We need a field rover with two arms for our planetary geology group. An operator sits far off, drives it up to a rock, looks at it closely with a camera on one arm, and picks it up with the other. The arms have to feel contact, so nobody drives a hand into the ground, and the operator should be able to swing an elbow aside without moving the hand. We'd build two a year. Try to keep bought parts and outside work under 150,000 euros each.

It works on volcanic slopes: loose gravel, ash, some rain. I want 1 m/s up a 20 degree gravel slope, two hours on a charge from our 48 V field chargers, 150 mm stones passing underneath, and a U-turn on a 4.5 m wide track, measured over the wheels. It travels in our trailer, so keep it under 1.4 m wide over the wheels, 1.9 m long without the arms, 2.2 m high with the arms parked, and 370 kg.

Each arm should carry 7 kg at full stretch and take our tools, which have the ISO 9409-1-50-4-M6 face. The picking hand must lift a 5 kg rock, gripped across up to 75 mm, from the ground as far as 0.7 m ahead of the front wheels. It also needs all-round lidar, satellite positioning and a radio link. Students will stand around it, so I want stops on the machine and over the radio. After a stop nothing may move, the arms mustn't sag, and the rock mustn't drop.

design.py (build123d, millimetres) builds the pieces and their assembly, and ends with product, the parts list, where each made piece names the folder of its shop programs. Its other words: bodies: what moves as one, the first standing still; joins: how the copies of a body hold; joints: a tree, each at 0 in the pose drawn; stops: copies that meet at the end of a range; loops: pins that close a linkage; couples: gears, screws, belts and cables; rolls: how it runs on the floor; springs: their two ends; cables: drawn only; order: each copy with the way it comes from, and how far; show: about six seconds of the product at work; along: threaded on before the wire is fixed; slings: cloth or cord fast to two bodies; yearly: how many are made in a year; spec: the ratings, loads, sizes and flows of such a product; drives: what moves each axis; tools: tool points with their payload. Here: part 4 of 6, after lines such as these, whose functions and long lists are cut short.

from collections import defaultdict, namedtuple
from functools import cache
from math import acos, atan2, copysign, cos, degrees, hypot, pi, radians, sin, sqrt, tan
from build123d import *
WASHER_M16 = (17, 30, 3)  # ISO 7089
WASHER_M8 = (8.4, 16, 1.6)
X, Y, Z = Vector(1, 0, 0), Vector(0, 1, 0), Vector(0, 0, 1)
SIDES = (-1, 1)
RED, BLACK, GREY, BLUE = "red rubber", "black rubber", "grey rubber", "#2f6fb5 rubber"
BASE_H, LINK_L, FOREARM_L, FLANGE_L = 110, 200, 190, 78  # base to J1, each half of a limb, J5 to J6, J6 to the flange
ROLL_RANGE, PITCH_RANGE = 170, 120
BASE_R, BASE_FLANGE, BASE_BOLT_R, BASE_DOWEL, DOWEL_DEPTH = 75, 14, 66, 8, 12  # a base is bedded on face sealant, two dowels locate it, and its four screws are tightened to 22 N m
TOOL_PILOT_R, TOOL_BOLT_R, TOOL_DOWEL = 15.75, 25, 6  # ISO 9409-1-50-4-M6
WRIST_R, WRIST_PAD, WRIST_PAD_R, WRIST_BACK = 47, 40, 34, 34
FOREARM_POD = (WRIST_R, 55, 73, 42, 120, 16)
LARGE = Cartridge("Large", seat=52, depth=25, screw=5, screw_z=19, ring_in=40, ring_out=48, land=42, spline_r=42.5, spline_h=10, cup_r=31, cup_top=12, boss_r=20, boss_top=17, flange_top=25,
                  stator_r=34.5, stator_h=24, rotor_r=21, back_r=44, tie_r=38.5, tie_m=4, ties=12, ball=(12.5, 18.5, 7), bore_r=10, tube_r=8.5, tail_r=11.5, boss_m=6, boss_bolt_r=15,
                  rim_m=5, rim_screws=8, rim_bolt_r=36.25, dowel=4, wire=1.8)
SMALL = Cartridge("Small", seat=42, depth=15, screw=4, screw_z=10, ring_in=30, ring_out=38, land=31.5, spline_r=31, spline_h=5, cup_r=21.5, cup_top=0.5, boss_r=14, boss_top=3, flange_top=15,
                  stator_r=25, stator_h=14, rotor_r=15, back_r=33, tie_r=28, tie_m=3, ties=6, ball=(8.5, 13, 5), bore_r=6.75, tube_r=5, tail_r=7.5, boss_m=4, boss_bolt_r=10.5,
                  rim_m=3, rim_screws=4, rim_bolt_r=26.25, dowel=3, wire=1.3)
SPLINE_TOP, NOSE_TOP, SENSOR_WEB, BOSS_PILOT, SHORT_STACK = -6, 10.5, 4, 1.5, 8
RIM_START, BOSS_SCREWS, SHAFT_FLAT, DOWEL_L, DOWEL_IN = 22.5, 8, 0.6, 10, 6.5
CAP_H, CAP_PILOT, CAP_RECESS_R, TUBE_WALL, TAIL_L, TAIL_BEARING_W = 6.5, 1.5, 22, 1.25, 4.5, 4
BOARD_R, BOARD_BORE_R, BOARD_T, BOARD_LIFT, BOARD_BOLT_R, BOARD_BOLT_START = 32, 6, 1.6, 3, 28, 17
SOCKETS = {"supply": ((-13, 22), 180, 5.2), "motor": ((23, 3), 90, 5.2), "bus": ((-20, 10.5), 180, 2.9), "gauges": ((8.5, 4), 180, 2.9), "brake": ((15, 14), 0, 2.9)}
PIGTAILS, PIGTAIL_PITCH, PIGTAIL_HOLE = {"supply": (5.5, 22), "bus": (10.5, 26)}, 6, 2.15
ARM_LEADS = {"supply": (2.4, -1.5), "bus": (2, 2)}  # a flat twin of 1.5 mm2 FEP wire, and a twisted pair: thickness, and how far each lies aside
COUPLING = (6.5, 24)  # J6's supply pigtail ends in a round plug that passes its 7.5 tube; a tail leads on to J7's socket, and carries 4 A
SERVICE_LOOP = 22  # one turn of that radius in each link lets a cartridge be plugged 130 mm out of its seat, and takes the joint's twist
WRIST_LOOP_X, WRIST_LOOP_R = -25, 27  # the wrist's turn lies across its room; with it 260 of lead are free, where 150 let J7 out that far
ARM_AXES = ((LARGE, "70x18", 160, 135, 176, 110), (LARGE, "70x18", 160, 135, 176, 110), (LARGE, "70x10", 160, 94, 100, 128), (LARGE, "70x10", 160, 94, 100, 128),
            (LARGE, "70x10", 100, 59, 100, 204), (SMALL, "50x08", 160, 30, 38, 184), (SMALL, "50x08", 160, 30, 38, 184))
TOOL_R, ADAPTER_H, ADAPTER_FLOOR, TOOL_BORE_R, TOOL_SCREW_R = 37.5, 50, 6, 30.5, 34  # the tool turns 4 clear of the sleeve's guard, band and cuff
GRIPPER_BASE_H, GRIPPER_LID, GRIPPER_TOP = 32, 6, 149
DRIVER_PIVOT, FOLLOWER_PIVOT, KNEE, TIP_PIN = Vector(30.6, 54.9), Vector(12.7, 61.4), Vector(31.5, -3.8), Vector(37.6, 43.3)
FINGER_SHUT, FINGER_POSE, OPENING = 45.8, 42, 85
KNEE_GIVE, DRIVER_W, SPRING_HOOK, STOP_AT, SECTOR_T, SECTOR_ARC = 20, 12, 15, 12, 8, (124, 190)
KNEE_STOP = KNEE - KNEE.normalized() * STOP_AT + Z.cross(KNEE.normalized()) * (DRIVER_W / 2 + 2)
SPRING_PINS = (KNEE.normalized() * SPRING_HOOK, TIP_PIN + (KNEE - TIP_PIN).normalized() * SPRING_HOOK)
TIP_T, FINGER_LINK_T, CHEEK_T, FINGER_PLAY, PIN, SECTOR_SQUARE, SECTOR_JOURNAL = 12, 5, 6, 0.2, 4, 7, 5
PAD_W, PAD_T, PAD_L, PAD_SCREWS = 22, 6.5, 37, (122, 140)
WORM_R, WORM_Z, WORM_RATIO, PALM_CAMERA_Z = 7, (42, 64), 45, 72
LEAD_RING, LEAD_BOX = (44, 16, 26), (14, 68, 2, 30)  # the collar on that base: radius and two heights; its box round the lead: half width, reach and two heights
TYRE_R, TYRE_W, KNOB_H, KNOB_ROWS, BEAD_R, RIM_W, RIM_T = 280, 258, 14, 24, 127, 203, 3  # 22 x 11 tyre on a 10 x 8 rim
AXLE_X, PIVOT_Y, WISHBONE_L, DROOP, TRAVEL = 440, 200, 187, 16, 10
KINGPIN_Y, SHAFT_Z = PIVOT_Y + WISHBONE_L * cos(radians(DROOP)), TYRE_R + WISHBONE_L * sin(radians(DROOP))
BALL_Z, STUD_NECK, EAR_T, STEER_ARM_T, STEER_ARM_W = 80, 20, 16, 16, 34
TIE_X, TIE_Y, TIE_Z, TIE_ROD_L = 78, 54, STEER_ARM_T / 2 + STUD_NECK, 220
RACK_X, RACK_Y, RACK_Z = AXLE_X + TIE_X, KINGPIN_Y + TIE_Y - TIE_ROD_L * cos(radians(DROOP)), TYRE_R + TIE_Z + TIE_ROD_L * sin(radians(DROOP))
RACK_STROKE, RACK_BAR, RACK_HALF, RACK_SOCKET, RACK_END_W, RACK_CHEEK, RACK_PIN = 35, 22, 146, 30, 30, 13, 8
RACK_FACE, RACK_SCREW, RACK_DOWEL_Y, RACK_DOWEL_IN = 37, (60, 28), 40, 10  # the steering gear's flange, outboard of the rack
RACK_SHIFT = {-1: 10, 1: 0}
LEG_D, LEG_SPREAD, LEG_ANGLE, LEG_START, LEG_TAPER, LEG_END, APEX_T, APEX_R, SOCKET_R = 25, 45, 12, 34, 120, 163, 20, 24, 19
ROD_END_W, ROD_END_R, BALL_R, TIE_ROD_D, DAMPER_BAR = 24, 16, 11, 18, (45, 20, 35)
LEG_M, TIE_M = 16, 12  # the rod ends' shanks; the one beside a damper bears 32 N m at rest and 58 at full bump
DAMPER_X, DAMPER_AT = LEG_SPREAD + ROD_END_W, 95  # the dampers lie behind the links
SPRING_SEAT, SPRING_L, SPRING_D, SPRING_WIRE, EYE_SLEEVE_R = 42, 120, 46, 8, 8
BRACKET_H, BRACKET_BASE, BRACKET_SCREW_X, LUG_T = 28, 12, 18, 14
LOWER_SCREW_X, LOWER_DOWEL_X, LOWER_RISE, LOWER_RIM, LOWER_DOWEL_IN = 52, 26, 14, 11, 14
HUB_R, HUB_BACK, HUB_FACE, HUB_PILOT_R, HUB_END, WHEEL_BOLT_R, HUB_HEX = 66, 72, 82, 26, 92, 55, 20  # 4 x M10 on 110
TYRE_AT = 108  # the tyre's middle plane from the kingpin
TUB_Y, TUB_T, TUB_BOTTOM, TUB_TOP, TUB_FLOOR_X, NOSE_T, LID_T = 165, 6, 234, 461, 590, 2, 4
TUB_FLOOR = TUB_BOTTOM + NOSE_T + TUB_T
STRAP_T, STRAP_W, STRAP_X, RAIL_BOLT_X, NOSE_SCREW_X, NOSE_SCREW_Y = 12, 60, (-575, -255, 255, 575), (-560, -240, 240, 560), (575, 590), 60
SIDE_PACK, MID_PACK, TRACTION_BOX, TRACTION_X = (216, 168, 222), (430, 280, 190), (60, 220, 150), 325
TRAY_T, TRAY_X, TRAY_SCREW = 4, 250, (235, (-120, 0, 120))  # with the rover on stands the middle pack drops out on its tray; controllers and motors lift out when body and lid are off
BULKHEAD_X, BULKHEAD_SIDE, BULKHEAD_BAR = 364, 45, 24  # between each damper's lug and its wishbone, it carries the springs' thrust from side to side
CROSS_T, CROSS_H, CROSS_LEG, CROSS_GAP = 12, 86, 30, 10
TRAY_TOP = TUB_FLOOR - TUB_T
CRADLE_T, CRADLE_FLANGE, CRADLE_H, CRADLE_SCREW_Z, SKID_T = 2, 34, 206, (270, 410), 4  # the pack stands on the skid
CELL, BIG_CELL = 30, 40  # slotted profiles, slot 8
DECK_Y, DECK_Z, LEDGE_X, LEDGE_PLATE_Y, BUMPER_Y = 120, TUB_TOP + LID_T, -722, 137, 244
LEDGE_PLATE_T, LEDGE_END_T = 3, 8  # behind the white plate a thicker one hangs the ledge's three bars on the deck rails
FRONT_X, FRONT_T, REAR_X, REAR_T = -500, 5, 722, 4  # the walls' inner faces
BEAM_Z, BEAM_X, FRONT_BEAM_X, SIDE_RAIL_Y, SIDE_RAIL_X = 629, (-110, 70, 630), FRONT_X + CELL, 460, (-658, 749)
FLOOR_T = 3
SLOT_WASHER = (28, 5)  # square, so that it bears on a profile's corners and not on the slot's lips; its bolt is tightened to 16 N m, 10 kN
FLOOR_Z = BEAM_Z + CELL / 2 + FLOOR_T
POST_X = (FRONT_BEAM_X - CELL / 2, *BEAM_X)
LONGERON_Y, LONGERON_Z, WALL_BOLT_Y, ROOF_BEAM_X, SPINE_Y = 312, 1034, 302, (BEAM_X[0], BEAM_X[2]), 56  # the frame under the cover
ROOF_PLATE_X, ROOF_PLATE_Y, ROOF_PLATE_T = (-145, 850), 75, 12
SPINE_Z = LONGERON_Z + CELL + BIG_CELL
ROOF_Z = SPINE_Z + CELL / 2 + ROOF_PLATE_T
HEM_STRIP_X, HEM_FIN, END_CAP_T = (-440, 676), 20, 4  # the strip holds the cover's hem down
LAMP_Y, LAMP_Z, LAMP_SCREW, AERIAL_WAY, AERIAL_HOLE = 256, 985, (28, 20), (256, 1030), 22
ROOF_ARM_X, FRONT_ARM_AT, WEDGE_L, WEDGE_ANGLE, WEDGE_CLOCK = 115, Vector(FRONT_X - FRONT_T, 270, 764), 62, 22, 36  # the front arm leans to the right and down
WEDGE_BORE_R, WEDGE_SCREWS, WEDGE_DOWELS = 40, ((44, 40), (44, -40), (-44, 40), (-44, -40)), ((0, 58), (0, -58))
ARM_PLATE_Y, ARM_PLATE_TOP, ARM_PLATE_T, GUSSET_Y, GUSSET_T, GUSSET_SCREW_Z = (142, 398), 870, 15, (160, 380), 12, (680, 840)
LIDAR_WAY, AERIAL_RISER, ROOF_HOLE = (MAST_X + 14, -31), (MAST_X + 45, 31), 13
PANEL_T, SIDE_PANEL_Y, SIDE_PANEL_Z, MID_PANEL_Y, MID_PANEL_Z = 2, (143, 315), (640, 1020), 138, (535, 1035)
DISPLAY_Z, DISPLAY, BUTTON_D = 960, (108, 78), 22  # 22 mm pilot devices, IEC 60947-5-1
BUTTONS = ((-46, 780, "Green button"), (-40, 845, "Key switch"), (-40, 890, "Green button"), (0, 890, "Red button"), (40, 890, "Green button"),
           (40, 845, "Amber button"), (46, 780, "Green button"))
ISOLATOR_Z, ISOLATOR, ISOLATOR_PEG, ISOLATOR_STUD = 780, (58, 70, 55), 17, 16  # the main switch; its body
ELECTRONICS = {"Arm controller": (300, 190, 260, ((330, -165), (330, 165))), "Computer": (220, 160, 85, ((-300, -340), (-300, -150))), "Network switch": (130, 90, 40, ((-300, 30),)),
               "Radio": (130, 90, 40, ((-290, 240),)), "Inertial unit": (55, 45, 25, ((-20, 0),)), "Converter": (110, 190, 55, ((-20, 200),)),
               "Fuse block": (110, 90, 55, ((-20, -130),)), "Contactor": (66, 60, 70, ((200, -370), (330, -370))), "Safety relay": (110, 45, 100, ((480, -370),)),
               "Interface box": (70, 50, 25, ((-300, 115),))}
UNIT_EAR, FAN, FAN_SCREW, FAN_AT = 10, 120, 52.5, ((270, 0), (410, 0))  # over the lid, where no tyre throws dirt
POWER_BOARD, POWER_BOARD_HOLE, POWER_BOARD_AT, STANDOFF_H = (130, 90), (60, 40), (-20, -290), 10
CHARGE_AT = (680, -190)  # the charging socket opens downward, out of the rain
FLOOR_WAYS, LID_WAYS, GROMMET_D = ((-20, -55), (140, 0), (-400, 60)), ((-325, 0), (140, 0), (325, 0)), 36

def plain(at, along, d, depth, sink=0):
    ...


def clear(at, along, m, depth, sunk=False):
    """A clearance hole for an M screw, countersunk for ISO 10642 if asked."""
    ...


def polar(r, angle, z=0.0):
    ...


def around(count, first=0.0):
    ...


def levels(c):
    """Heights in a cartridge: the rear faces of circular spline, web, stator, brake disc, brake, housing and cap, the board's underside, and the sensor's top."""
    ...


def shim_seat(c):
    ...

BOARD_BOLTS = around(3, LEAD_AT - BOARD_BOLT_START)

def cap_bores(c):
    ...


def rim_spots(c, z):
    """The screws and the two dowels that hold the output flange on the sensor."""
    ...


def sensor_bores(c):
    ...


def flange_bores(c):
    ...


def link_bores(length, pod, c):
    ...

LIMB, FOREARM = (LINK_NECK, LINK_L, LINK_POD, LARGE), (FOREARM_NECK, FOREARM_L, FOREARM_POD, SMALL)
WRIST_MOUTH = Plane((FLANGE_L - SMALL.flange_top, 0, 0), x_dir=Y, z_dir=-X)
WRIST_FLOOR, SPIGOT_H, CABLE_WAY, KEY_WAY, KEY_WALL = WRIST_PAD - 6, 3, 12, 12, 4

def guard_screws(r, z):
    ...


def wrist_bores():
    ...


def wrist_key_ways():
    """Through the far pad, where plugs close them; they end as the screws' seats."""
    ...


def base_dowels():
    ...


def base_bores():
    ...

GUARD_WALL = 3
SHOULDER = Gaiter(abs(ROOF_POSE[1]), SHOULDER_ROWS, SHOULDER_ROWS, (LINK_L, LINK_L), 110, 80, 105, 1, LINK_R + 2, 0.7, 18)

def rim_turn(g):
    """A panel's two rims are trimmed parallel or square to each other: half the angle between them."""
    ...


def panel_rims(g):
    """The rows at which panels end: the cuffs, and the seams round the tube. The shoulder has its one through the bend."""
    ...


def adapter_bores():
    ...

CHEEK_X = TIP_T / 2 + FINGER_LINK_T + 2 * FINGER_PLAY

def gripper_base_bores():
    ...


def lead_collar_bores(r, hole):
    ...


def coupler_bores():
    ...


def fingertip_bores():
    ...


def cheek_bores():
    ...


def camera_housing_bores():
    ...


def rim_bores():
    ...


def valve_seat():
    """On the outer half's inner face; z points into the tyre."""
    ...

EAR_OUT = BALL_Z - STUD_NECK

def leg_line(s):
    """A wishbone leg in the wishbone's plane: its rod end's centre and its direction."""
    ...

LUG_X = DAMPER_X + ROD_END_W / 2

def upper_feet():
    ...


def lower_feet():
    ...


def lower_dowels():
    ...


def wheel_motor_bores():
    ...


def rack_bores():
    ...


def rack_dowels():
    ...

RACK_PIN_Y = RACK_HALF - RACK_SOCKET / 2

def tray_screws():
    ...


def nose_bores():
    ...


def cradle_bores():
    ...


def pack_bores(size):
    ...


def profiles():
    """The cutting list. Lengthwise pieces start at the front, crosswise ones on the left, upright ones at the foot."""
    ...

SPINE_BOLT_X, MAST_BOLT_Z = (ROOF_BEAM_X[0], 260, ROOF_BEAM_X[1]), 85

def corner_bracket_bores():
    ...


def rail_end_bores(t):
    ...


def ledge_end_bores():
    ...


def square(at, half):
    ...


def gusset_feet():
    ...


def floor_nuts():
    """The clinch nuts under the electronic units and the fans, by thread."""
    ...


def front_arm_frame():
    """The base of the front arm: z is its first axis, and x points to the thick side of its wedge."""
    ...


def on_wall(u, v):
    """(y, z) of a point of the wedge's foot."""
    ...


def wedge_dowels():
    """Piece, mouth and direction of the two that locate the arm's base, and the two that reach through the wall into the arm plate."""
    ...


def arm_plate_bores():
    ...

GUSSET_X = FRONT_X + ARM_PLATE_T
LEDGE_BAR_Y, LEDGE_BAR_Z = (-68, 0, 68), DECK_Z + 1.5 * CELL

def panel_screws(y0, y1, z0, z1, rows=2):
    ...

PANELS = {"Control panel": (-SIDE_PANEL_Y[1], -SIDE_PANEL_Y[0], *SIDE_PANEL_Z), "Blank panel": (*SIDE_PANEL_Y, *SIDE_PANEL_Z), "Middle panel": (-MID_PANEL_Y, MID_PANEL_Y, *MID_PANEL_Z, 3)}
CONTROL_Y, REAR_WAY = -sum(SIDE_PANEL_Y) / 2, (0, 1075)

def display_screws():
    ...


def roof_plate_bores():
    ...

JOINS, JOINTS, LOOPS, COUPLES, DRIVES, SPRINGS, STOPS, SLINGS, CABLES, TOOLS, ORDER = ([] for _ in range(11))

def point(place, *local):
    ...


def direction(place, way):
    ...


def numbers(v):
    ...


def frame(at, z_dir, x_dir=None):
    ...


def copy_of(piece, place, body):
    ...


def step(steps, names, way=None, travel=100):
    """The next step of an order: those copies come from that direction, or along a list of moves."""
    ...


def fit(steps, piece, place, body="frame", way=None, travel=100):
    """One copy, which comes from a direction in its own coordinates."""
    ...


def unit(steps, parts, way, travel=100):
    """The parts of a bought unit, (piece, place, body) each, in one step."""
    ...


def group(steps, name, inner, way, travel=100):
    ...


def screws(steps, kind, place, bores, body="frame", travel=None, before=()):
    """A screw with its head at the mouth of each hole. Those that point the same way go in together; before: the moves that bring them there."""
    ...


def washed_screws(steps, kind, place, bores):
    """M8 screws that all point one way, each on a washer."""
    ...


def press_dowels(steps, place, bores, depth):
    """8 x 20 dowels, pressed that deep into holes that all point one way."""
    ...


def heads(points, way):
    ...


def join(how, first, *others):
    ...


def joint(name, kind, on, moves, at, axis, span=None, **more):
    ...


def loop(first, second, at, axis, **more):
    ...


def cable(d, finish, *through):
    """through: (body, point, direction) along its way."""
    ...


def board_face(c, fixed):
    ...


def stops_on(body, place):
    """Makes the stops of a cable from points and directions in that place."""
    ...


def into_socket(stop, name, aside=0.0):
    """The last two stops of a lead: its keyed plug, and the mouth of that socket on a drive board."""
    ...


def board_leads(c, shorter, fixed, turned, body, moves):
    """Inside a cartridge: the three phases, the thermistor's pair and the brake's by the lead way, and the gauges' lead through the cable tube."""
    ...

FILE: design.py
def cartridge(name, axis, fixed, turned, on, moves):
    """Builds one arm joint. fixed and turned are its places on the two links."""
    c, motor, ratio, *_ = axis
    z, size, fast, steps = levels(c), c.name, f"{name} rotor", []
    up, gear = direction(fixed, Z), f"{size} {{}} {ratio}".format

    def ball_bearing(order, kind, height, *bodies):
        return unit(order, [(f"{size} {kind} {ring}", fixed * Pos(0, 0, height), body) for ring, body in zip(("outer", "inner"), bodies)], -up, 60)

    housing = fit(steps, f"{size} housing", fixed, on)
    front = ball_bearing(steps, "bearing", z.web, on, fast)
    stator = fit(steps, f"Stator {motor}", fixed, on, -Z, 50)
    spindle = []
    shaft = fit(spindle, f"{size} rotor shaft", fixed, fast)
    tail = ball_bearing(spindle, "tail bearing", z.brake - TAIL_L, fast, moves)  # pressed in while the bare shaft stands on its nose
    group(steps, f"{name} shaft", spindle, -up, 70)
    rotor = fit(steps, f"Rotor {motor}", fixed, fast, -Z, 50)
    disc, brake = unit(steps, [(f"{size} brake disc", fixed, fast), (f"{size} brake", fixed, on)], -up, 30)
    rear = ball_bearing(steps, "bearing", z.brake, on, fast)
    shimmed = []
    cap = fit(shimmed, f"{size} cap", fixed, on)
    fit(shimmed, f"{size} shim", fixed * Pos(0, 0, shim_seat(c)), on, Z, 20)
    group(steps, f"{name} cap", shimmed, -up, 20)
    motor_ring = fit(steps, f"{size} motor encoder ring", fixed, fast, -Z, 15)
    _, flexspline, generator = unit(steps, [(gear("circular spline"), fixed, on), (gear("flexspline"), turned, moves), (gear("wave generator"), fixed, fast)], up, 40)
    screws(steps, "Sunk screw M4x55" if c is LARGE else "Sunk screw M3x40", fixed, cap_bores(c)[:c.ties], on)
    gauged = []
    sensor = fit(gauged, f"{size} torque sensor", turned, moves)
    outer, inner = unit(gauged, [(f"{size} roller bearing outer", fixed, on), (f"{size} roller bearing inner", turned, moves)], up, 40)  # pressed on while the sensor stands on its foot
    pins = step(gauged, [copy_of(f"{size} rim dowel", turned * Pos(at), moves) for at in rim_spots(c, z.sensor - DOWEL_IN)[1]], up, 20)
    gauges = fit(gauged, f"{size} gauge ring", turned, moves, -Z, 30)
    tube = fit(gauged, f"{size} cable tube", turned, moves, Z, 100)
    group(steps, f"{name} sensor", gauged, up, 100)
    clamp = fit(steps, f"{size} clamp ring", fixed, on, Z, 30)
    screws(steps, "Cap screw M6x16" if c is LARGE else "Cap screw M4x10", turned, sensor_bores(c)[:BOSS_SCREWS], moves)
    seal = fit(steps, f"{size} lip seal", fixed, on, Z, 30)
    flange = fit(steps, f"{size} output flange", turned, moves, Z, 30)
    screws(steps, "Sunk screw M5x12" if c is LARGE else "Sunk screw M3x16", turned, flange_bores(c)[:c.rim_screws], moves)
    output_ring = fit(steps, f"{size} output encoder ring", turned, moves, -Z, 15)
    step(steps, [copy_of("Drive board spacer", fixed * Pos(polar(BOARD_BOLT_R, a, z.board)), on) for a in BOARD_BOLTS], -up, 15)
    fit(steps, "Thermal pad", fixed * Pos(0, 0, z.cap), on, -Z, 15)
    fit(steps, "Drive board", board_face(c, fixed) * Pos(0, 0, -BOARD_T), on, Z, 15)
    screws(steps, "Cap screw M2.5x8", fixed * Pos(0, 0, -BOARD_LIFT - BOARD_T), cap_bores(c)[c.ties:], on)
    board_leads(c, SHORT_STACK * (motor == "70x10"), fixed, turned, on, moves)
    if c is SMALL:
        join("press", flange, fit(steps, "Flange dowel", turned * Pos(TOOL_BOLT_R, 0, z.sensor), moves, Z, 20))  # m6 in H7, on the sensor's top
    join("press", housing, front[0], outer)
    join("press", clamp, seal)
    join("press", cap, rear[0])
    join("glue", housing, stator, brake)
    join("press", shaft, front[1], rear[1], tail[0])
    join("glue", shaft, rotor, motor_ring, disc, generator)
    join("press", sensor, inner, *pins)
    join("glue", sensor, gauges, tube)
    join("glue", tube, tail[1], output_ring)
    joint(fast, "hinge", on, fast, fixed.position, up)
    return steps, [stator, rotor], [generator, flexspline], flange


def link_place(at, toward, pod_side):
    """A link whose round end lies at a joint frame, pointing along +-z, with its pod toward +-y."""
    return at * frame((0, 0, 0), Y * pod_side, Z * toward)


def service_loop(link, centre, aside, way):
    """One turn in a link's hollow, drifting sideways; it starts and ends on top, running toward (1) or away from (-1) the pod."""
    turns = [radians(90 * k) for k in range(5)]
    return [link(Vector(centre[0] + way * SERVICE_LOOP * sin(t), aside + 1.6 * (t - pi), centre[1] + SERVICE_LOOP * cos(t)), (way * cos(t), 0.07, -sin(t))) for t in turns]


def wrist_loop(link, aside, turns):
    """Points, by quarter turns from the pad's side, of the turn that lies across the wrist behind J7's board."""
    return [link(Vector(WRIST_LOOP_X + 2 * (k - 2), 0, 0) + Vector(0, -sin(t), cos(t)) * (WRIST_LOOP_R + aside), (0.06, -cos(t), -sin(t))) for k in turns for t in [radians(90 * k)]]


COUPLING_AT = frame((WRIST_LOOP_X, 0, -SERVICE_LOOP), Y)


def arm_leads(body, places, joints):
    """Each drive board's pigtail runs through its own cable tube and the next link, and plugs into the next board. Returns the ends of the two leads that feed the first."""
    boards = [stops_on(body[k], board_face(axis[0], at)) for k, (at, axis) in enumerate(zip(joints, ARM_AXES))]
    feeds = []
    for name, (d, aside) in ARM_LEADS.items():
        (x, y), _, height = SOCKETS[name]
        turn = Vector(x - 1.4 * height - 3.2 * d, y - 2.3 * d, height / 2 + 2.3 * d)
        hang = lambda board: [board(turn + Vector(9, -13, 16), (-0.8, 0.5, -0.7)), board(turn, Y - Z), *into_socket(board, name)]
        feeds.append([stops_on(body[0], places[0])((0, aside, 2), Z), *hang(boards[0])])
        for k, (at, (c, *_)) in enumerate(zip(joints, ARM_AXES[:6])):
            hole, lane = Vector(PIGTAILS[name]), Vector(-0.5, aside)
            way, link = (lane - hole).normalized(), stops_on(body[k + 1], places[k + 1])
            stops = [boards[k](hole, Z), boards[k](hole + way * 3 * d + Z * 3 * d, way), boards[k](lane - way * 3 * d + Z * 3 * d, way), boards[k](lane, -Z),
                     stops_on(body[k + 1], at)((lane.X, -lane.Y, levels(c).sensor + 2), Z)]
            if k in (1, 3):
                stops += [link((178, aside, 50), -X), *service_loop(link, (108, 34), aside, -1), *hang(boards[k + 1])]
            elif k == 5:
                stops += [link((0, aside, WRIST_FLOOR), -Z), link((-13, aside - 2, SERVICE_LOOP), (-1, -0.4, 0)), *wrist_loop(link, aside, (0.8,))]
                if name == "supply":
                    ends = [link(point(COUPLING_AT, 0, 0, s * COUPLING[1] / 2), Y) for s in SIDES]
                    cable(d, BLACK, *stops, ends[0])
                    stops = ends[1:]
                stops += [*wrist_loop(link, aside, (2, 3.1, 4.2)[name == "supply":]), *hang(boards[6])]
            else:
                loop_at, neck_way = ((72, 36), ((112, 80, 0.8), (146, 101, 0.4))) if k == 4 else ((108, 34), ((150, 66, 0.3),))
                stops += [link((50, aside, 20), (1, 0, 1.5)), *service_loop(link, loop_at, aside, 1), *(link((u, aside + 8, v), (1, 0, rise)) for u, v, rise in neck_way), *into_socket(boards[k + 1], name)]
            cable(d, BLACK if name == "supply" else GREY, *stops)
    return feeds


def arm(steps, name, base, pose, elbow, wrist, close_base):
    """Seven joints and their links on a base frame. Returns the tool flange's frame and the ends of the arm's two feeds."""
    body = ["frame", *(f"{name} link {k}" for k in range(1, 8))]
    before, after, here = [], [], base
    for k, (rise, angle) in enumerate(zip((BASE_H, LINK_L, LINK_L, LINK_L, LINK_L, FOREARM_L, WRIST_MOUTH.origin.X), pose)):
        before.append(here * Pos(0, 0, rise))
        here = before[-1] * (Rot(0, angle, 0) if k % 2 else Rot(0, 0, angle))
        after.append(here)
    across = frame((0, 0, 0), -Y, Z)  # a pitch cartridge: its motor lies toward +y
    seats = [Pos(), across, Pos(), across, Pos(), Pos(0, FOREARM_POD[1], 0) * across, Pos()]
    limb_bores = link_bores(*LIMB[1:])
    places = [base, link_place(after[0], 1, 1), link_place(before[2], -1, -1), link_place(after[2], 1, 1), link_place(before[4], -1, -1), link_place(after[4], 1, 1), link_place(after[5], 1, 1)]
    links = [fit(steps, "Arm base", base, way=Z)]
    screws(steps, "Cap screw M8x25", base, base_bores()[:4])
    for k, axis in enumerate(ARM_AXES):
        c, _, ratio, rated, peak, speed = axis
        title, limit = f"{name} J{k + 1}", PITCH_RANGE if k % 2 else ROLL_RANGE
        out = direction(before[k] * seats[k], Z)
        inner, motor, gear, _ = cartridge(title, axis, before[k] * seats[k], after[k] * seats[k], body[k], body[k + 1])
        group(steps, title, inner, out, 90)
        joint(title, "hinge", body[k], body[k + 1], before[k].position, direction(before[k], Y if k % 2 else Z), [-limit - pose[k], limit - pose[k]])
        COUPLES.append({"follows": f"{title} rotor", "drive": title, "ratio": ratio if k % 2 else -ratio, "between": gear, "unit": True})
        DRIVES.append({"joint": title, "by": motor, "rated": rated, "peak": peak, "speed": speed, "brake": True})
        if k == 6:
            from_the_front = [direction(before[6], Z) * 90]
            screws(steps, "Sunk screw M4x10", places[6], wrist_bores()[:4], body[6], 16, from_the_front)
            guard = fit(steps, "Sleeve guard", before[6], body[6], Z, 60)
            screws(steps, "Button screw M4x8", before[6], [plain(at, way, 0, 0) for at, way in guard_screws(WRIST_R + 0.3 + GUARD_WALL, -SMALL.screw_z)], body[6], 16, from_the_front)
            break
        held = base_bores()[4:8] if k == 0 else link_bores(*FOREARM[1:])[4:] if k == 5 else limb_bores[4:] if k % 2 else limb_bores[:4]
        screws(steps, "Sunk screw M4x10" if k == 5 else "Sunk screw M5x12", places[k], held, body[k])
        if k == 0:
            close_base()
        links += step(steps, [copy_of({4: "Forearm link", 5: "Wrist housing"}.get(k, "Arm link"), places[k + 1], body[k + 1])], out, 60)
        if k == 5:
            screws(steps, "Button screw M6x12", places[6], [plain(polar(TOOL_BOLT_R, a, WRIST_FLOOR), Z, 0, 0) for a in around(4, 45)], body[6])
            join("press", links[-1], *step(steps, [copy_of("Key way plug", places[6] * Pos(b.at), body[6]) for b in wrist_key_ways()], direction(places[6], -Z), 15))
            halves = [copy_of(half, places[6] * COUPLING_AT, body[6]) for half in ("Wrist lead plug", "Wrist lead socket")]
            steps.append({"put": halves, "in_place": "threaded"})
        else:
            screws(steps, "Sunk screw M5x12", places[k + 1], limb_bores[4:] if k % 2 else limb_bores[:4], body[k + 1])
    below = None
    for k, title, g in ((1, "Shoulder", SHOULDER), (3, f"{name.capitalize()} elbow", elbow), (5, f"{name.capitalize()} wrist", wrist)):
        inward = copysign(1, pose[k])
        ends = [at * frame(Z * s * (length - 1), Z * -s, X * -inward) for at, s, length in zip((before[k], after[k]), SIDES, g.lengths)]
        bands, cuffs = ([copy_of(piece, end, body[k + n]) for n, end in enumerate(ends)] for piece in ("Draw band", f"{title.split()[0]} cuff"))
        steps += [{"put": rings, "in_place": "tied"} for rings in (bands, cuffs)]
        for n, (band, cuff) in enumerate(zip(bands, cuffs)):
            join("tie", band, guard if k + n == 6 else links[k + n])
            join("sew", band, cuff)
        seam, square = before[k] * Rot(0, pose[k] / 2, 0) * frame((0, 0, 0), Y * inward, Z), Rot(0, 0, rim_turn(g))
        if k < 5:  # the far side has the same panels, turned over
            letters = "ABC"[:len(panel_rims(g)) - 1]
            runs = [[fit(steps, f"{title} panel {piece}", seam * Rot(0, turn, 0) * square, body[k + (n > 0)], Z, 150) for piece, turn in zip(pair, (0, 180))] for n, pair in enumerate(zip(letters, letters[::-1]))]
        else:
            runs = [[fit(steps, f"{title} panel {piece}", seam * square, body[k + n], way, 150) for piece, way in zip(pair, (Z, -Z))] for n, pair in enumerate(("AB", "CD"))]
        for panels in runs:
            join("sew", *panels)
        SLINGS.extend([panel, body[k], body[k + 1]] for panel in runs[0] + runs[1])
        for chain in zip(*runs):
            for first, second in zip((cuffs[0], *chain), (*chain, cuffs[1])):
                join("sew", first, second)
        if below:
            steps.append({"put": [lap := copy_of("Sleeve cuff", before[k - 1], body[k - 1])], "in_place": "tied"})
            join("sew", lap, below)
        below = cuffs[1]
    return after[6] * Pos(0, 0, SMALL.flange_top), arm_leads(body, places, [b * s for b, s in zip(before, seats)])


def tool_adapter(steps, flange, body):
    fit(steps, "Tool adapter", flange, body, Z, 60)
    screws(steps, "Cap screw M6x12", flange, adapter_bores()[:4], body, 60)
    return flange * Pos(0, 0, ADAPTER_H)


def gripper(steps, base, hand):
    """Two adaptive five-bar fingers on one self-locking worm."""
    inner, across, up = [], direction(base, X), direction(base, Z)
    flat = frame((0, 0, 0), X, Y)  # a finger's plane: its x is the gripper's y, its y the gripper's z
    palm = fit(inner, "Gripper base", base, hand)
    motor = unit(inner, [("Gripper motor", base, hand), ("Gripper motor shaft", base, "gripper worm")], -up, 70)
    screws(inner, "Sunk screw M3x10", base, gripper_base_bores()[8:10], hand)
    fingers = {name: base * Rot(0, 0, turn) * flat for name, turn in (("finger A", 0), ("finger B", 180))}
    swing = lambda side, pivot: side * Pos(pivot) * Rot(0, 0, FINGER_POSE)
    worm, *sectors = unit(inner, [("Gripper worm", base, "gripper worm")] + [("Gripper sector", swing(side, DRIVER_PIVOT), name) for name, side in fingers.items()], up, 60)
    join("glue", worm, motor[1])
    covers = [fit(inner, "Gear cover", side, hand, Z, 30) for side in fingers.values()]
    join("glue", covers[0], covers[1], palm)  # silicone sealant
    join("glue", covers[1], palm)
    joint("gripper worm", "hinge", hand, "gripper worm", base.position, up)
    shift = point(Rot(0, 0, FINGER_POSE), TIP_PIN) - TIP_PIN
    for (name, side), sector in zip(fingers.items(), sectors):
        tip, axis = side * Pos(shift), direction(side, Z)
        finger = []
        blade = fit(finger, "Fingertip", tip, f"{name} tip")
        join("press", blade, fit(finger, "Finger pin", tip * Pos(FOLLOWER_PIVOT + TIP_PIN - Z * 11), f"{name} tip", Z, 30))
        fit(finger, "Finger pad", tip, f"{name} tip", -X, 20)
        screws(finger, "Button screw M3x10", tip, fingertip_bores()[2:], f"{name} tip")
        group(inner, f"{name} tip", finger, up, 60)
        crank, knee, drivers = swing(side, DRIVER_PIVOT), f"{name} knee", []
        for way, z in ((-1, -CHEEK_X + FINGER_PLAY), (1, TIP_T / 2 + FINGER_PLAY)):
            drivers.append(fit(inner, "Finger driver", crank * Pos(0, 0, z), name, Z * way, 30))
            fit(inner, "Finger follower", swing(side, FOLLOWER_PIVOT) * Pos(0, 0, z), f"{name} follower", Z * way, 30)
        spring = fit(inner, "Knee spring", crank, name, X, 40)
        join("press", fit(inner, "Finger pin", crank * Pos(SPRING_PINS[0] - Z * 11), name, Z, 30), *drivers)
        pins = []
        for way, z in ((-1, -CHEEK_X - FINGER_LINK_T), (1, CHEEK_X)):
            pinned = []
            coupler = fit(pinned, "Finger coupler", crank * Pos(0, 0, z), knee)
            stop = fit(pinned, "Pivot pin", crank * Pos(KNEE_STOP + Z * (z - 5 * (way > 0))), knee, Z * -way, 20)
            pins = pins or [fit(pinned, "Coupler pin", crank * Pos(b.at.X, b.at.Y, -16), knee, Z, 40) for b in coupler_bores()[:3]]
            join("press", coupler, stop, *pins)
            group(inner, f"{name} coupler {way + 2}", pinned, axis * way, 40)
        joint(name, "hinge", hand, name, crank.position, axis, [-FINGER_POSE, FINGER_SHUT - FINGER_POSE])
        joint(knee, "hinge", name, knee, point(crank, KNEE), axis, [-KNEE_GIVE, 0], after={"finger A": -FINGER_POSE / 2, **{f"{other} knee": 0 for other in fingers if other != name}})
        STOPS.append({"joint": knee, "at": 0, "between": [stop, drivers[1]]})
        SPRINGS.append({"copy": spring, "from": [name, numbers(point(crank, SPRING_PINS[0]))], "to": [knee, numbers(point(crank, SPRING_PINS[1]))]})
        joint(f"{name} follower", "hinge", hand, f"{name} follower", point(side, FOLLOWER_PIVOT), axis)
        joint(f"{name} tip", "hinge", knee, f"{name} tip", point(tip, DRIVER_PIVOT + TIP_PIN), axis)
        loop(f"{name} tip", f"{name} follower", point(tip, FOLLOWER_PIVOT + TIP_PIN), axis)
    COUPLES.append({"follows": "gripper worm", "drive": "finger A", "ratio": WORM_RATIO, "between": [worm, sectors[0]], "unit": True})
    COUPLES.append({"follows": "finger B", "drive": "gripper worm", "ratio": 1 / WORM_RATIO, "between": [sectors[1], worm], "unit": True})
    # 14 N m on the two fingers is 120 N at each pad. It has no brake: the worm locks itself and keeps the grip
    DRIVES.append({"joint": "finger A", "by": motor, "rated": 5, "peak": 14, "speed": 80, "brake": True})
    fit(inner, "Palm camera", base, hand, X, 60)
    for k, side in enumerate(fingers.values()):
        cheek, place = [], side * Pos(0, 0, CHEEK_X)
        plate = fit(cheek, "Gripper cheek", place, hand)
        for b in cheek_bores()[3:5]:
            join("press", plate, fit(cheek, "Pivot pin", place * Pos(b.at.X, b.at.Y, CHEEK_T - 10), hand, Z, 20))
        group(inner, f"gripper cheek {k + 1}", cheek, direction(side, Z), 40)
        screws(inner, "Button screw M3x10", place, cheek_bores()[:1], hand)
    screws(inner, "Cap screw M3x12", base, gripper_base_bores()[4:8], hand, 45)
    fit(inner, "Lead collar", base, hand, -Z, 40)
    screws(inner, "Button screw M4x12", base, lead_collar_bores(LEAD_RING[0], clear), hand)
    group(steps, "gripper", inner, up, 40)
    screws(steps, "Cap screw M4x40", base, gripper_base_bores()[:4], hand)
    TOOLS.append({"on": "Gripper base-1", "at": numbers(point(base, 0, 0, GRIPPER_TOP - PAD_L / 2)), "payload_kg": 5})


def roof_camera(steps, base, hand):
    inner = []
    housing = fit(inner, "Camera housing", base, hand)
    fit(inner, "Camera", base, hand, -X, 110)
    screws(inner, "Button screw M3x8", base, camera_housing_bores()[4:], hand)
    join("snap", fit(inner, "Camera bezel", base, hand, -X, 30), housing)
    group(steps, "camera", inner, direction(base, Z), 40)
    screws(steps, "Cap screw M4x10", base, camera_housing_bores()[:4], hand, 80)
    TOOLS.append({"on": housing, "at": numbers(base.position), "payload_kg": 7})


def tie_balls(e, s, angle):
    """The centres of a tie rod's inner and outer ball."""
    return Vector(e * RACK_X, s * RACK_Y + RACK_SHIFT[e], RACK_Z), Vector(e * AXLE_X, s * KINGPIN_Y, TYRE_R) + polar(e * TIE_X, angle, TIE_Z) + polar(s * TIE_Y, angle + 90)


def steer_angle(e, s):
    """How far the rack's shift turns the knuckle at that end and side."""
    low, high = -40, 40
    for _ in range(40):
        angle = (low + high) / 2
        inner, outer = tie_balls(e, s, angle)
        too_long = (outer - inner).length > TIE_ROD_L
        low, high = (low, angle) if too_long == (e * s > 0) else (angle, high)
    return angle


def rod_end(steps, m, place, body, fixed):
    """A rod end with its jam nut, screwed into a leg; place has x near the bolt and z along the leg."""
    fit(steps, f"Jam nut M{m}", place * Pos(0, 0, LEG_START - m / 2), body, -Z, 20)
    return unit(steps, [(f"Rod end M{m}", place, body), (f"Rod end ball M{m}", frame(place.position, X), fixed)], direction(place, -Z), 40)


def wishbone(name, place, stud_way, knuckle, with_bar):
    """A welded wishbone with its rod ends and ball joint. place: x is the pivot's axis, y runs out to the ball."""
    steps = []
    apex = fit(steps, "Wishbone apex", place, name)
    legs = [place * frame(at, way, Z.cross(way)) for at, way in map(leg_line, SIDES)]
    crossbar = with_bar and fit(steps, "Damper bar", place, name, Z, 40)
    for leg in legs:
        tube = fit(steps, "Wishbone leg", leg, name, -Z, 140)
        join("weld", tube, apex, *[crossbar] * with_bar)  # fillet welds, TIG
    ball, normal = point(place, 0, WISHBONE_L, 0), direction(place, Z)
    cap = normal * -copysign(1, normal.dot(stud_way))
    joint_parts = unit(steps, [("Ball joint socket", frame(ball, cap), name), ("Ball joint stud", frame(ball, -stud_way), knuckle)], [cap * 21, stud_way * -65])
    join("press", apex, joint_parts[0])  # the seat is bored after welding
    for leg in legs:
        rod_end(steps, LEG_M, leg, name, "frame")
    return steps, joint_parts[1]


def corner(steps, e, s, rack):
    """Suspension, steering and drive of the wheel at that end (-1 front) and side (-1 left)."""
    name = f"{'front' if e < 0 else 'rear'} {'left' if s < 0 else 'right'}"
    lower, upper, knuckle, wheel, tie, output = (f"{name} {part}" for part in ("lower arm", "upper arm", "knuckle", "wheel", "tie rod", "drive"))
    pivot, out = Vector(e * AXLE_X, s * PIVOT_Y, SHAFT_Z), Vector(0, s * cos(radians(DROOP)), -sin(radians(DROOP)))
    centre, angle = pivot + out * WISHBONE_L, steer_angle(e, s)
    upright, axle = frame(centre, Z * e * s, polar(e, angle)), polar(s, angle + 90)
    hub_place, inner = frame(centre, axle, Z), []
    carrier = fit(inner, "Knuckle", upright, knuckle)
    races = unit(inner, [("Wheel bearing outer", hub_place, knuckle), ("Wheel bearing inner", hub_place, wheel)], axle, 50)
    join("press", carrier, races[0])
    join("snap", fit(inner, "Wheel bearing clip", hub_place, knuckle, Z, 20), carrier)
    join("press", fit(inner, "Hub", hub_place, wheel, Z, 50), races[1])
    for body, h in ((upper, 1), (lower, -1)):
        frame_steps, stud = wishbone(body, frame(pivot + Z * h * BALL_Z, (X * -e).cross(out), X * -e), Z * -h, knuckle, h < 0)
        group(inner, body, frame_steps, Z * h, 60)
        step(inner, [copy_of("Kingpin nut", frame(centre + Z * h * (EAR_OUT - EAR_T), Z * -h), knuckle)], Z * -h, 15)
        join("press", carrier, stud)  # the nut draws the taper in
    rod_steps, (tie_in, tie_out) = [], tie_balls(e, s, angle)
    along = (tie_out - tie_in).normalized()
    tie_place = frame(tie_in, along, Z.cross(along))
    fit(rod_steps, "Tie rod", tie_place, tie)
    rod_end(rod_steps, TIE_M, tie_place, tie, rack)
    fit(rod_steps, "Jam nut M12", tie_place * Pos(0, 0, TIE_ROD_L - LEG_START), tie, Z, 20)
    unit(rod_steps, [("Tie rod end socket", frame(tie_out, Z - along * along.Z, -along), tie), ("Tie rod end stud", Pos(tie_out), knuckle)], along, 40)
    group(inner, tie, rod_steps, Z, 50)
    step(inner, [copy_of("Lock nut M12", frame(tie_out - Z * (STUD_NECK + STEER_ARM_T), -Z), knuckle)], -Z, 20)
    crosses = [f"{name} {which} cross" for which in ("inner", "outer")]
    unit(inner, [("Cardan inner yoke", frame(pivot, Y * -s, Z), output), ("Cardan cross", Pos(pivot), crosses[0]), ("Cardan shaft", frame(pivot, out, X), f"{name} shaft"),
                 ("Cardan cross", Pos(centre), crosses[1]), ("Cardan outer yoke", hub_place, wheel)], [-axle * 78, -out * 260])
    fit(inner, "Hub washer", hub_place * Pos(0, 0, HUB_END), wheel, Z, 30)
    fit(inner, "Hub nut", hub_place * Pos(0, 0, HUB_END + WASHER_M16[2]), wheel, Z, 30)
    group(steps, name, inner, Y * s, 80)
    foot, head = pivot - Z * BALL_Z + out * DAMPER_AT - X * e * DAMPER_X, pivot + Z * BALL_Z - X * e * DAMPER_X
    strut, rise = frame(foot, head - foot, X), (head - foot).normalized()
    coil_over = unit(steps, [("Damper", strut, f"{name} damper"), ("Damper rod", strut, f"{name} damper rod"), ("Spring", strut * Pos(0, 0, SPRING_SEAT), f"{name} damper"),
                             ("Damper sleeve", frame(head, X), "frame"), ("Damper sleeve", frame(foot, X), lower)], [Y * s * 45, X * -e * 90])
    screws(steps, "Cap screw M12x40", Pos(), [b for h, side in ((1, e), (-1, e), (-1, -e)) for b in heads([pivot + Z * h * BALL_Z + X * side * (LEG_SPREAD + ROD_END_W / 2)], X * -side)])
    screws(steps, "Cap screw M12x80", Pos(), heads([pivot + Z * BALL_Z - X * e * (LUG_X + LUG_T)], X * e))
    screws(steps, "Cap screw M12x40", Pos(), heads([foot - X * e * ROD_END_W / 2], X * e), lower)
    screws(steps, "Cap screw M12x50", Pos(), heads([tie_in + X * e * (ROD_END_W / 2 + RACK_CHEEK)], X * -e), rack)
    joint(f"{name} suspension", "hinge", "frame", lower, pivot - Z * BALL_Z, X * s, [-TRAVEL, TRAVEL])
    STOPS.append({"joint": f"{name} suspension", "at": -TRAVEL, "between": coil_over[:2]})
    joint(upper, "hinge", "frame", upper, pivot + Z * BALL_Z, X * s)
    joint(f"{name} kingpin", "ball", lower, knuckle, centre - Z * BALL_Z, Z)
    loop(upper, knuckle, centre + Z * BALL_Z, Z, type="ball")
    joint(wheel, "hinge", knuckle, wheel, centre, axle * s)
    joint(tie, "ball", rack, tie, tie_in, along)
    loop(tie, knuckle, tie_out, Z, type="ball")
    joint(f"{name} damper", "hinge", "frame", f"{name} damper", head, X)
    joint(f"{name} damper rod", "slide", f"{name} damper", f"{name} damper rod", foot, rise)
    loop(f"{name} damper rod", lower, foot, X)
    SPRINGS.append({"copy": coil_over[2], "from": [f"{name} damper rod", numbers(foot + rise * SPRING_SEAT)], "to": [f"{name} damper", numbers(foot + rise * (SPRING_SEAT + SPRING_L))]})
    joint(output, "hinge", "frame", output, pivot, Y)
    joint(crosses[0], "hinge", output, crosses[0], pivot, Z)
    joint(f"{name} shaft", "hinge", crosses[0], f"{name} shaft", pivot, X)
    joint(crosses[1], "hinge", f"{name} shaft", crosses[1], centre, X)
    loop(crosses[1], wheel, centre, Z)
    return wheel, hub_place, axle * s


def road_wheel(steps, wheel, hub_place, axis):
    inner, disc = [], hub_place * Pos(0, 0, HUB_FACE + RIM_T)
    join("weld", fit(inner, "Rim outer half", disc, wheel), fit(inner, "Rim inner half", disc * Rot(180, 0, 0), wheel, Z, 30))  # an airtight TIG seam in the well
    fit(inner, "Tyre valve", disc * Location(valve_seat()), wheel, Z, 40)
    tyre = copy_of("Tyre", frame(point(hub_place, 0, 0, TYRE_AT), axis, -Z), wheel)
    inner.append({"put": [tyre], "in_place": "opened"})  # its beads are levered over the flange, by way of the well
    group(steps, wheel, inner, direction(hub_place, Z), 200)
    screws(steps, "Cap screw M10x16", disc, rim_bores(), wheel, 170)
    return [wheel, tyre]


def chassis(steps):
    """The welded tub with its drives, packs and running gear. Returns each wheel's joint, hub and axis."""
    tub, hubs = [], []
    floor = fit(tub, "Tub floor", Pos(0, 0, TUB_FLOOR - TUB_T))
    sides = [fit(tub, "Tub side", frame((0, s * (TUB_Y - TUB_T), 0), Y * s, X * -s), way=Z, travel=30) for s in SIDES]
    straps = [fit(tub, "Strap", Pos(x, 0, TUB_TOP - STRAP_T) * Rot(0, 0, 180 * (x < 0)), way=Z, travel=30) for x in STRAP_X]
    bulkheads = [fit(tub, "Bulkhead", frame((e * BULKHEAD_X, 0, 0), X * e, Y * e), way=Y, travel=230) for e in SIDES]
    members = [fit(tub, "Cross member", frame((e * (RACK_X + RACK_FACE), 0, 0), X * e, Y * e), way=Z, travel=110) for e in SIDES]
    join("weld", floor, *bulkheads)
    for side in sides:
        join("weld", side, floor, *straps, *bulkheads, *members)  # fillet welds, TIG
    group(steps, "tub", tub, None)
    for e in SIDES:
        for s in SIDES:
            place = frame((e * AXLE_X, s * PIVOT_Y, SHAFT_Z + BALL_Z), Z * -e * s, X * -e)
            fit(steps, "Upper bracket", place, way=Y, travel=30)
            screws(steps, "Cap screw M8x20", place * Pos(0, -TUB_T, 0), upper_feet())
            place, pinned = frame((e * AXLE_X, s * PIVOT_Y, SHAFT_Z - BALL_Z), Z, X * s), []
            join("press", fit(pinned, "Lower bracket", place), *press_dowels(pinned, place, lower_dowels(), LOWER_DOWEL_IN))
            group(steps, f"lower bracket {e + 2}{s + 2}", pinned, Y * s, 30)
            washed_screws(steps, "Cap screw M8x20", place * Pos(0, -TUB_T, 0), lower_feet())
    for e, end in ((-1, "front"), (1, "rear")):
        rack, place = f"{end} steering", Pos(e * RACK_X, 0, RACK_Z) * Rot(0, 0, 90 - 90 * e)
        pinned = []
        motor = unit(pinned, [("Steering gear", place, "frame"), ("Steering rack", frame((e * RACK_X, RACK_SHIFT[e], RACK_Z), Y, X), rack)], None)
        join("press", motor[0], *press_dowels(pinned, place, rack_dowels(), RACK_DOWEL_IN))
        group(steps, f"{end} steering gear", pinned, [X * -e * 26, Z * 250])
        washed_screws(steps, "Cap screw M8x30", place * Pos(CROSS_T, 0, 0), rack_bores())
        joint(rack, "slide", "frame", rack, place.position, Y, [-RACK_STROKE - RACK_SHIFT[e], RACK_STROKE - RACK_SHIFT[e]])
        DRIVES.append({"joint": rack, "by": motor, "rated": 2500, "peak": 4000, "speed": 28, "brake": True})  # 30 degrees on the inner wheel; no brake, its screw locks itself
        for s, side in ((-1, "left"), (1, "right")):
            fork = fit(steps, "Rack end", frame((e * RACK_X, RACK_SHIFT[e], RACK_Z), Z * e * s, X * e), rack, Y, 70)
            pin = fit(steps, "Dowel 8x30", Pos(e * RACK_X, RACK_SHIFT[e] + s * RACK_PIN_Y, RACK_Z - RACK_END_W / 2), rack, Z, 40)
            join("press", pin, fork, motor[1])
            place = frame((e * AXLE_X, s * (TUB_Y - TUB_T), SHAFT_Z), Y * s, Z)
            drive = unit(steps, [("Wheel motor", place, "frame"), ("Wheel motor shaft", place, f"{end} {side} drive")], [Y * -s * 13, Z * 250])
            screws(steps, "Button screw M8x16", place * Pos(0, 0, TUB_T), wheel_motor_bores())
            DRIVES.append({"joint": f"{end} {side} drive", "by": drive, "rated": 110, "peak": 220, "speed": 210, "brake": True})  # 1 m/s up 20 degrees of gravel
            hubs.append(corner(steps, e, s, rack))
    for e in SIDES:
        fit(steps, "Traction controller", Pos(e * TRACTION_X, 0, TUB_FLOOR), way=Z, travel=250)
        screws(steps, "Button screw M6x16", Pos(e * TRACTION_X, 0, TRAY_TOP), pack_bores(TRACTION_BOX))
    pack, under = [], Pos(0, 0, TRAY_TOP - TRAY_T)
    fit(pack, "Battery tray", under)
    fit(pack, "Middle battery", Pos(0, 0, TRAY_TOP), way=Z, travel=20)
    screws(pack, "Button screw M6x12", under, pack_bores(MID_PACK))
    group(steps, "middle battery", pack, -Z, 215)
    screws(steps, "Button screw M6x10", under, heads([(x, y, 0) for x, y in tray_screws()], Z))
    for e in SIDES:
        place = frame((0, 0, 0), Y * -e, X * e)
        fit(steps, "Nose", place, way=X, travel=120)
        screws(steps, "Button screw M5x8", place, nose_bores())
        inner, place = [], Pos(0, e * TUB_Y, 0) * Rot(0, 0, 90 - 90 * e)
        cradle = []
        join("weld", fit(cradle, "Battery cradle", place), fit(cradle, "Cradle skid", place * Pos(0, 0, TUB_FLOOR - SKID_T), way=-Z, travel=20))  # fillet welds, TIG
        group(inner, f"cradle {e + 2}", cradle, None)
        fit(inner, "Side battery", place, way=Z, travel=230)
        screws(inner, "Button screw M6x12", place, cradle_bores()[4:])
        group(steps, f"side battery {e + 2}", inner, Y * e, 60)
        screws(steps, "Button screw M6x8", place, cradle_bores()[:4])
    lid = []
    fit(lid, "Lid", Pos(0, 0, TUB_TOP))
    for x, y in LID_WAYS:
        fit(lid, "Thick grommet", Pos(x, y, TUB_TOP), way=Z, travel=20)
    group(steps, "lid", lid, Z, 40)
    return hubs


def lengthwise(x, y, z, tall=False):
    """The place of a profile that starts there and runs to the rear; its y is up, or with tall its long side."""
    return frame((x, y, z), X, Z if tall else Y)


def crosswise(x, length, z, tall=False, y=None):
    return frame((x, -length / 2 if y is None else y, z), Y, Z if tall else -X)


def slot_nuts(steps, places, travel, m=8):
    """Each slides in along its own x, the farthest first."""
    for place in places:
        fit(steps, f"Slot nut M{m}", place, way=X, travel=travel(place))


def slot_washers(steps, points, out):
    """One on a profile's face at each point. Returns the seats of their bolts."""
    step(steps, [copy_of("Slot washer", frame(at, out, X), "frame") for at in points], out, 20)
    return heads([Vector(at) + out * SLOT_WASHER[1] for at in points], -out)

def corner_brackets(steps, e):
    """One outside each deck rail at that end; their slot nuts slide in from the rails' ends."""
    for s in SIDES:
        place = frame((e * RAIL_BOLT_X[3], s * (DECK_Y + CELL / 2), DECK_Z), Z, X * s)
        slot_nuts(steps, [frame(point(place, 0, 0, CELL / 2), Y * s, X * e)], lambda _: REAR_X - RAIL_BOLT_X[3] + 20, 6)
        fit(steps, "Corner bracket", place, way=Y, travel=30)
        for kind, hole in zip(("Button screw M6x16", "Button screw M6x12"), corner_bracket_bores()):
            screws(steps, kind, place, [hole])


def body_frame(steps):
    """Deck, floor, electronics and the frame up to the roof plate."""
    cut, deck_top, here = profiles(), DECK_Z + 2 * CELL, Pos()
    beam = cut["Beam"].length
    for s in SIDES:
        fit(steps, "Deck rail", lengthwise(LEDGE_X, s * DECK_Y, DECK_Z + CELL, tall=True), way=X)
        slot_nuts(steps, [Pos(x, s * DECK_Y, deck_top) for x in POST_X], lambda place: REAR_X + 20 - place.position.X)
        step(steps, [copy_of("Post", Pos(x, s * DECK_Y, deck_top), "frame") for x in POST_X], Z)
    screws(steps, "Cap screw M8x80", here, slot_washers(steps, [(x, s * DECK_Y, deck_top) for x in RAIL_BOLT_X for s in SIDES], Z))
    corner_brackets(steps, 1)
    fit(steps, "Front beam", crosswise(FRONT_BEAM_X, beam, BEAM_Z), way=Y)
    slot_nuts(steps, [frame((FRONT_X, s * WALL_BOLT_Y, BEAM_Z), -X, Y * s) for s in SIDES], lambda place: beam / 2 - WALL_BOLT_Y + 20)
    step(steps, [copy_of("Beam", crosswise(x, beam, BEAM_Z), "frame") for x in BEAM_X], Z)
    for s in SIDES:
        rail = fit(steps, "Side rail", lengthwise(SIDE_RAIL_X[0], s * SIDE_RAIL_Y, BEAM_Z), way=X * s)
        screws(steps, "Button screw M8x50", here, heads([(x, s * (SIDE_RAIL_Y + CELL / 2), BEAM_Z) for x in (FRONT_BEAM_X + CELL / 2, *POST_X)], Y * -s))
        fit(steps, "Hem strip", frame((sum(HEM_STRIP_X) / 2, 0, 0), X * s, Y * s), way=Z * s, travel=SIDE_RAIL_X[1] - HEM_STRIP_X[0] + 10)
        join("press", rail, *(fit(steps, "End cap", frame((x, s * SIDE_RAIL_Y, BEAM_Z), X * e, Y), way=Z, travel=20) for e, x in zip(SIDES, SIDE_RAIL_X)))
    floor = []
    sheet = fit(floor, "Floor", Pos(0, 0, FLOOR_Z - FLOOR_T))
    for m, spots in floor_nuts().items():
        join("press", sheet, *step(floor, [copy_of(f"Clinch nut M{m}", frame((*at, FLOOR_Z - FLOOR_T), -Z), "frame") for at in spots], -Z, 10))
    inlet = frame((*CHARGE_AT, FLOOR_Z - FLOOR_T), -Z)
    fit(floor, "Charging socket", inlet, way=Z, travel=50)
    fit(floor, "Button nut", inlet * Pos(0, 0, -FLOOR_T), way=-Z, travel=50)
    for x, y in FLOOR_WAYS:
        fit(floor, "Grommet", Pos(x, y, FLOOR_Z - FLOOR_T), way=Z, travel=20)
    group(steps, "floor", floor, Z)
    screws(steps, "Cap screw M8x130", here, heads([(x, s * DECK_Y, FLOOR_Z) for x in POST_X for s in SIDES], -Z))
    uprights = [(x, s * LONGERON_Y) for x in ROOF_BEAM_X for s in SIDES]
    step(steps, [copy_of("Upright", Pos(x, y, FLOOR_Z), "frame") for x, y in uprights], Z)
    screws(steps, "Cap screw M8x55", here, slot_washers(steps, [(x, y, BEAM_Z - CELL / 2) for x, y in uprights], -Z))
    for piece, (*size, places) in ELECTRONICS.items():
        step(steps, [copy_of(piece, Pos(*at, FLOOR_Z), "frame") for at in places], Z, 420)
    screws(steps, "Cap screw M5x8", here, heads([(*at, FLOOR_Z + 3) for at in floor_nuts()[5]], -Z), travel=420)
    step(steps, [copy_of("Fan", Pos(*at, FLOOR_Z), "frame") for at in FAN_AT], Z, 420)
    screws(steps, "Cap screw M4x30", here, heads([(*at, FLOOR_Z + 25) for at in floor_nuts()[4]], -Z))
    feet = square(POWER_BOARD_AT, POWER_BOARD_HOLE)
    step(steps, [copy_of("Board spacer", Pos(x, y, FLOOR_Z), "frame") for x, y in feet], Z, 420)
    fit(steps, "Power board", Pos(*POWER_BOARD_AT, FLOOR_Z + STANDOFF_H), way=Z)
    screws(steps, "Cap screw M3x16", here, heads([(x, y, FLOOR_Z + STANDOFF_H + BOARD_T) for x, y in feet], -Z))
    step(steps, [copy_of("Longeron", lengthwise(FRONT_X, s * LONGERON_Y, LONGERON_Z), "frame") for s in SIDES], Z)
    beam_top = SPINE_Z - CELL / 2
    step(steps, [copy_of("Roof beam", crosswise(x, cut["Roof beam"].length, beam_top - BIG_CELL / 2), "frame") for x in ROOF_BEAM_X], Z)
    screws(steps, "Cap screw M8x90", here, slot_washers(steps, [(x, y, beam_top) for x, y in uprights], Z))
    step(steps, [copy_of("Spine rail", lengthwise(ROOF_PLATE_X[0], s * SPINE_Y, SPINE_Z), "frame") for s in SIDES], Z)
    roof = Pos(0, 0, ROOF_Z - ROOF_PLATE_T)
    plate = fit(steps, "Roof plate", roof, way=Z)
    join("press", plate, *step(steps, [copy_of("Dowel 8x20", roof * Pos(at + X * ROOF_ARM_X), "frame") for at in base_dowels()], Z, 30))
    step(steps, [copy_of("Roof grommet", roof * Pos(at), "frame") for at in (LIDAR_WAY, AERIAL_RISER)], Z, 20)
    for x in SPINE_BOLT_X:
        on_beam = x in ROOF_BEAM_X
        screws(steps, "Sunk screw M8x100" if on_beam else "Sunk screw M8x55", roof, [b for b in roof_plate_bores()[:6] if b.at.X == x])
        seats = slot_washers(steps, [(x, s * SPINE_Y, beam_top - BIG_CELL * on_beam) for s in SIDES], -Z)
        step(steps, [copy_of("Nut M8", frame(seat.at, -Z), "frame") for seat in seats], -Z, 20)
    join("glue", plate, fit(steps, "Roof seal", Pos(0, 0, ROOF_Z), way=Z, travel=20))


REAR_FACE = frame((REAR_X + REAR_T, 0, 0), X, Y)


def panel_fixings(steps, name):
    screws(steps, "Button screw M4x6", REAR_FACE, heads([(y, z, PANEL_T) for y, z in panel_screws(*PANELS[name])], -Z))


def hatch(steps, name):
    fit(steps, name, REAR_FACE, way=Z, travel=160)
    panel_fixings(steps, name)


def walls_and_cover(steps):
    here, arch = Pos(), frame((0, 0, 0), X, Y)
    front, wall_x, shell = [], FRONT_X - FRONT_T, []
    join("weld", fit(shell, "Front wall", Pos(wall_x, 0, 0) * arch), hoop := fit(shell, "Front hoop", arch, way=-Z, travel=80))  # stitch welds, TIG
    group(front, "front shell", shell, None)
    fit(front, "Wall grommet", frame((wall_x, *AERIAL_WAY), X), way=Z, travel=20)
    step(front, [copy_of("Ledge bar", lengthwise(LEDGE_X, y, LEDGE_BAR_Z), "frame") for y in LEDGE_BAR_Y], -X, 40)
    screws(front, "Button screw M8x25", here, heads([(FRONT_X, y + s * CELL / 2, LEDGE_BAR_Z) for y in LEDGE_BAR_Y for s in SIDES], -X))
    for s in SIDES:
        place = frame((wall_x, s * LAMP_Y, LAMP_Z), -X, Y)
        unit(front, [("Lamp", place, "frame"), ("Lamp lens", place, "frame")], -X, 80)
        screws(front, "Button screw M4x25", place, heads([(x, y, 20) for x, y in square((0, 0), LAMP_SCREW)], -Z))
    mount, plate = [], frame((FRONT_X, 0, 0), X, Y)
    fit(mount, "Arm plate", plate)
    for y in GUSSET_Y:
        fit(mount, "Gusset", frame((0, y + GUSSET_T / 2, 0), -Y, X), way=X, travel=30)
    screws(mount, "Sunk screw M6x30", plate, arm_plate_bores()[:4])
    group(front, "arm mount", mount, X, 60)
    pinned, place = [], Location(front_arm_frame())
    join("press", fit(pinned, "Arm wedge", place), *(fit(pinned, piece, place * frame(at + way * DOWEL_DEPTH, -way), way=Z, travel=20) for piece, at, way in wedge_dowels()))
    group(front, "wedge", pinned, -X)
    screws(front, "Cap screw M10x35", here, heads([(GUSSET_X, *on_wall(u, v)) for u, v in WEDGE_SCREWS], -X), travel=440)
    group(steps, "front wall", front, [Z * 16, X * -680])
    screws(steps, "Cap screw M8x55", here, slot_washers(steps, [(x, y, BEAM_Z - CELL / 2) for x, y in gusset_feet()], -Z))
    for screw, y, z in (("Cap screw M8x25", LONGERON_Y, LONGERON_Z), ("Cap screw M8x14", WALL_BOLT_Y, BEAM_Z)):
        step(steps, [copy_of("Washer M8", frame((wall_x, s * y, z), -X), "frame") for s in SIDES], -X, 15)
        screws(steps, screw, here, heads([(wall_x - WASHER_M8[2], s * y, z) for s in SIDES], X))
    corner_brackets(steps, -1)
    ledge = frame((LEDGE_X, 0, DECK_Z + CELL), -X, -Y)
    fit(steps, "Ledge end", ledge, way=Z, travel=30)
    screws(steps, "Sunk screw M8x30", ledge, [b for b in ledge_end_bores() if b.sink])
    fit(steps, "Ledge plate", ledge * Pos(0, 0, LEDGE_END_T), way=Z, travel=30)
    screws(steps, "Button screw M8x30", ledge, rail_end_bores(LEDGE_END_T + LEDGE_PLATE_T))
    ends = [(s * DECK_Y, DECK_Z + CELL + h * CELL / 2) for s in SIDES for h in SIDES]
    rear, face, shell = [], REAR_X + REAR_T, []
    join("weld", fit(shell, "Rear wall", Pos(REAR_X, 0, 0) * arch), hood := fit(shell, "Rear hood", arch, way=Z, travel=200))  # stitch welds, TIG
    group(rear, "rear shell", shell, None)
    fit(rear, "Thick grommet", frame((REAR_X, *REAR_WAY), X), way=Z, travel=20)
    group(steps, "rear wall", rear, X, 220)
    screws(steps, "Button screw M8x25", here, heads([(face, s * LONGERON_Y, LONGERON_Z) for s in SIDES], -X))
    bumper = fit(steps, "Bumper", crosswise(face + CELL / 2, 2 * BUMPER_Y, DECK_Z + CELL, tall=True), way=Y, travel=40)
    join("press", bumper, *(fit(steps, "Wide end cap", frame((face + CELL / 2, s * BUMPER_Y, DECK_Z + CELL), Y * s, Z), way=Z, travel=20) for s in SIDES))
    screws(steps, "Button screw M8x55", here, heads([(face + CELL, y, z) for y, z in ends], -X))
    panel, controls = REAR_FACE, []
    sheet = fit(controls, "Control panel", panel)
    join("press", sheet, *step(controls, [copy_of("Clinch nut M3", frame((face, y, z), -X), "frame") for y, z in display_screws()], -X, 10))
    fit(controls, "Display", panel * Pos(CONTROL_Y, DISPLAY_Z, PANEL_T), way=Z, travel=40)
    screws(controls, "Button screw M3x10", panel, heads([(y, z, PANEL_T + 5) for y, z in display_screws()], -Z))
    for y, z, piece in BUTTONS:
        fit(controls, piece, panel * Pos(CONTROL_Y + y, z, PANEL_T), way=Z, travel=50)
    step(controls, [copy_of("Button nut", panel * Pos(CONTROL_Y + y, z, 0), "frame") for y, z, _ in BUTTONS], -X, 50)
    fit(controls, "Main switch", panel * Pos(CONTROL_Y, ISOLATOR_Z, 0), way=-Z, travel=30)
    fit(controls, "Main switch handle", panel * Pos(CONTROL_Y, ISOLATOR_Z, PANEL_T), way=Z, travel=20)
    group(steps, "controls", controls, X, 160)
    panel_fixings(steps, "Control panel")
    hatch(steps, "Blank panel")
    cover = []
    top = fit(cover, "Cover top", arch)
    for n, (s, side) in enumerate(((-1, "left"), (1, "right")), 1):
        panel = fit(cover, f"Cover {side} side", arch, way=X * s, travel=60)
        join("sew", top, panel)
        join("glue", panel, f"Hem strip-{n}")
    group(steps, "cover", cover, Z, 520)
    join("glue", top, hoop, hood, "Roof seal-1")  # the cover peels off: it lies on hook tape, and only the tape is glued
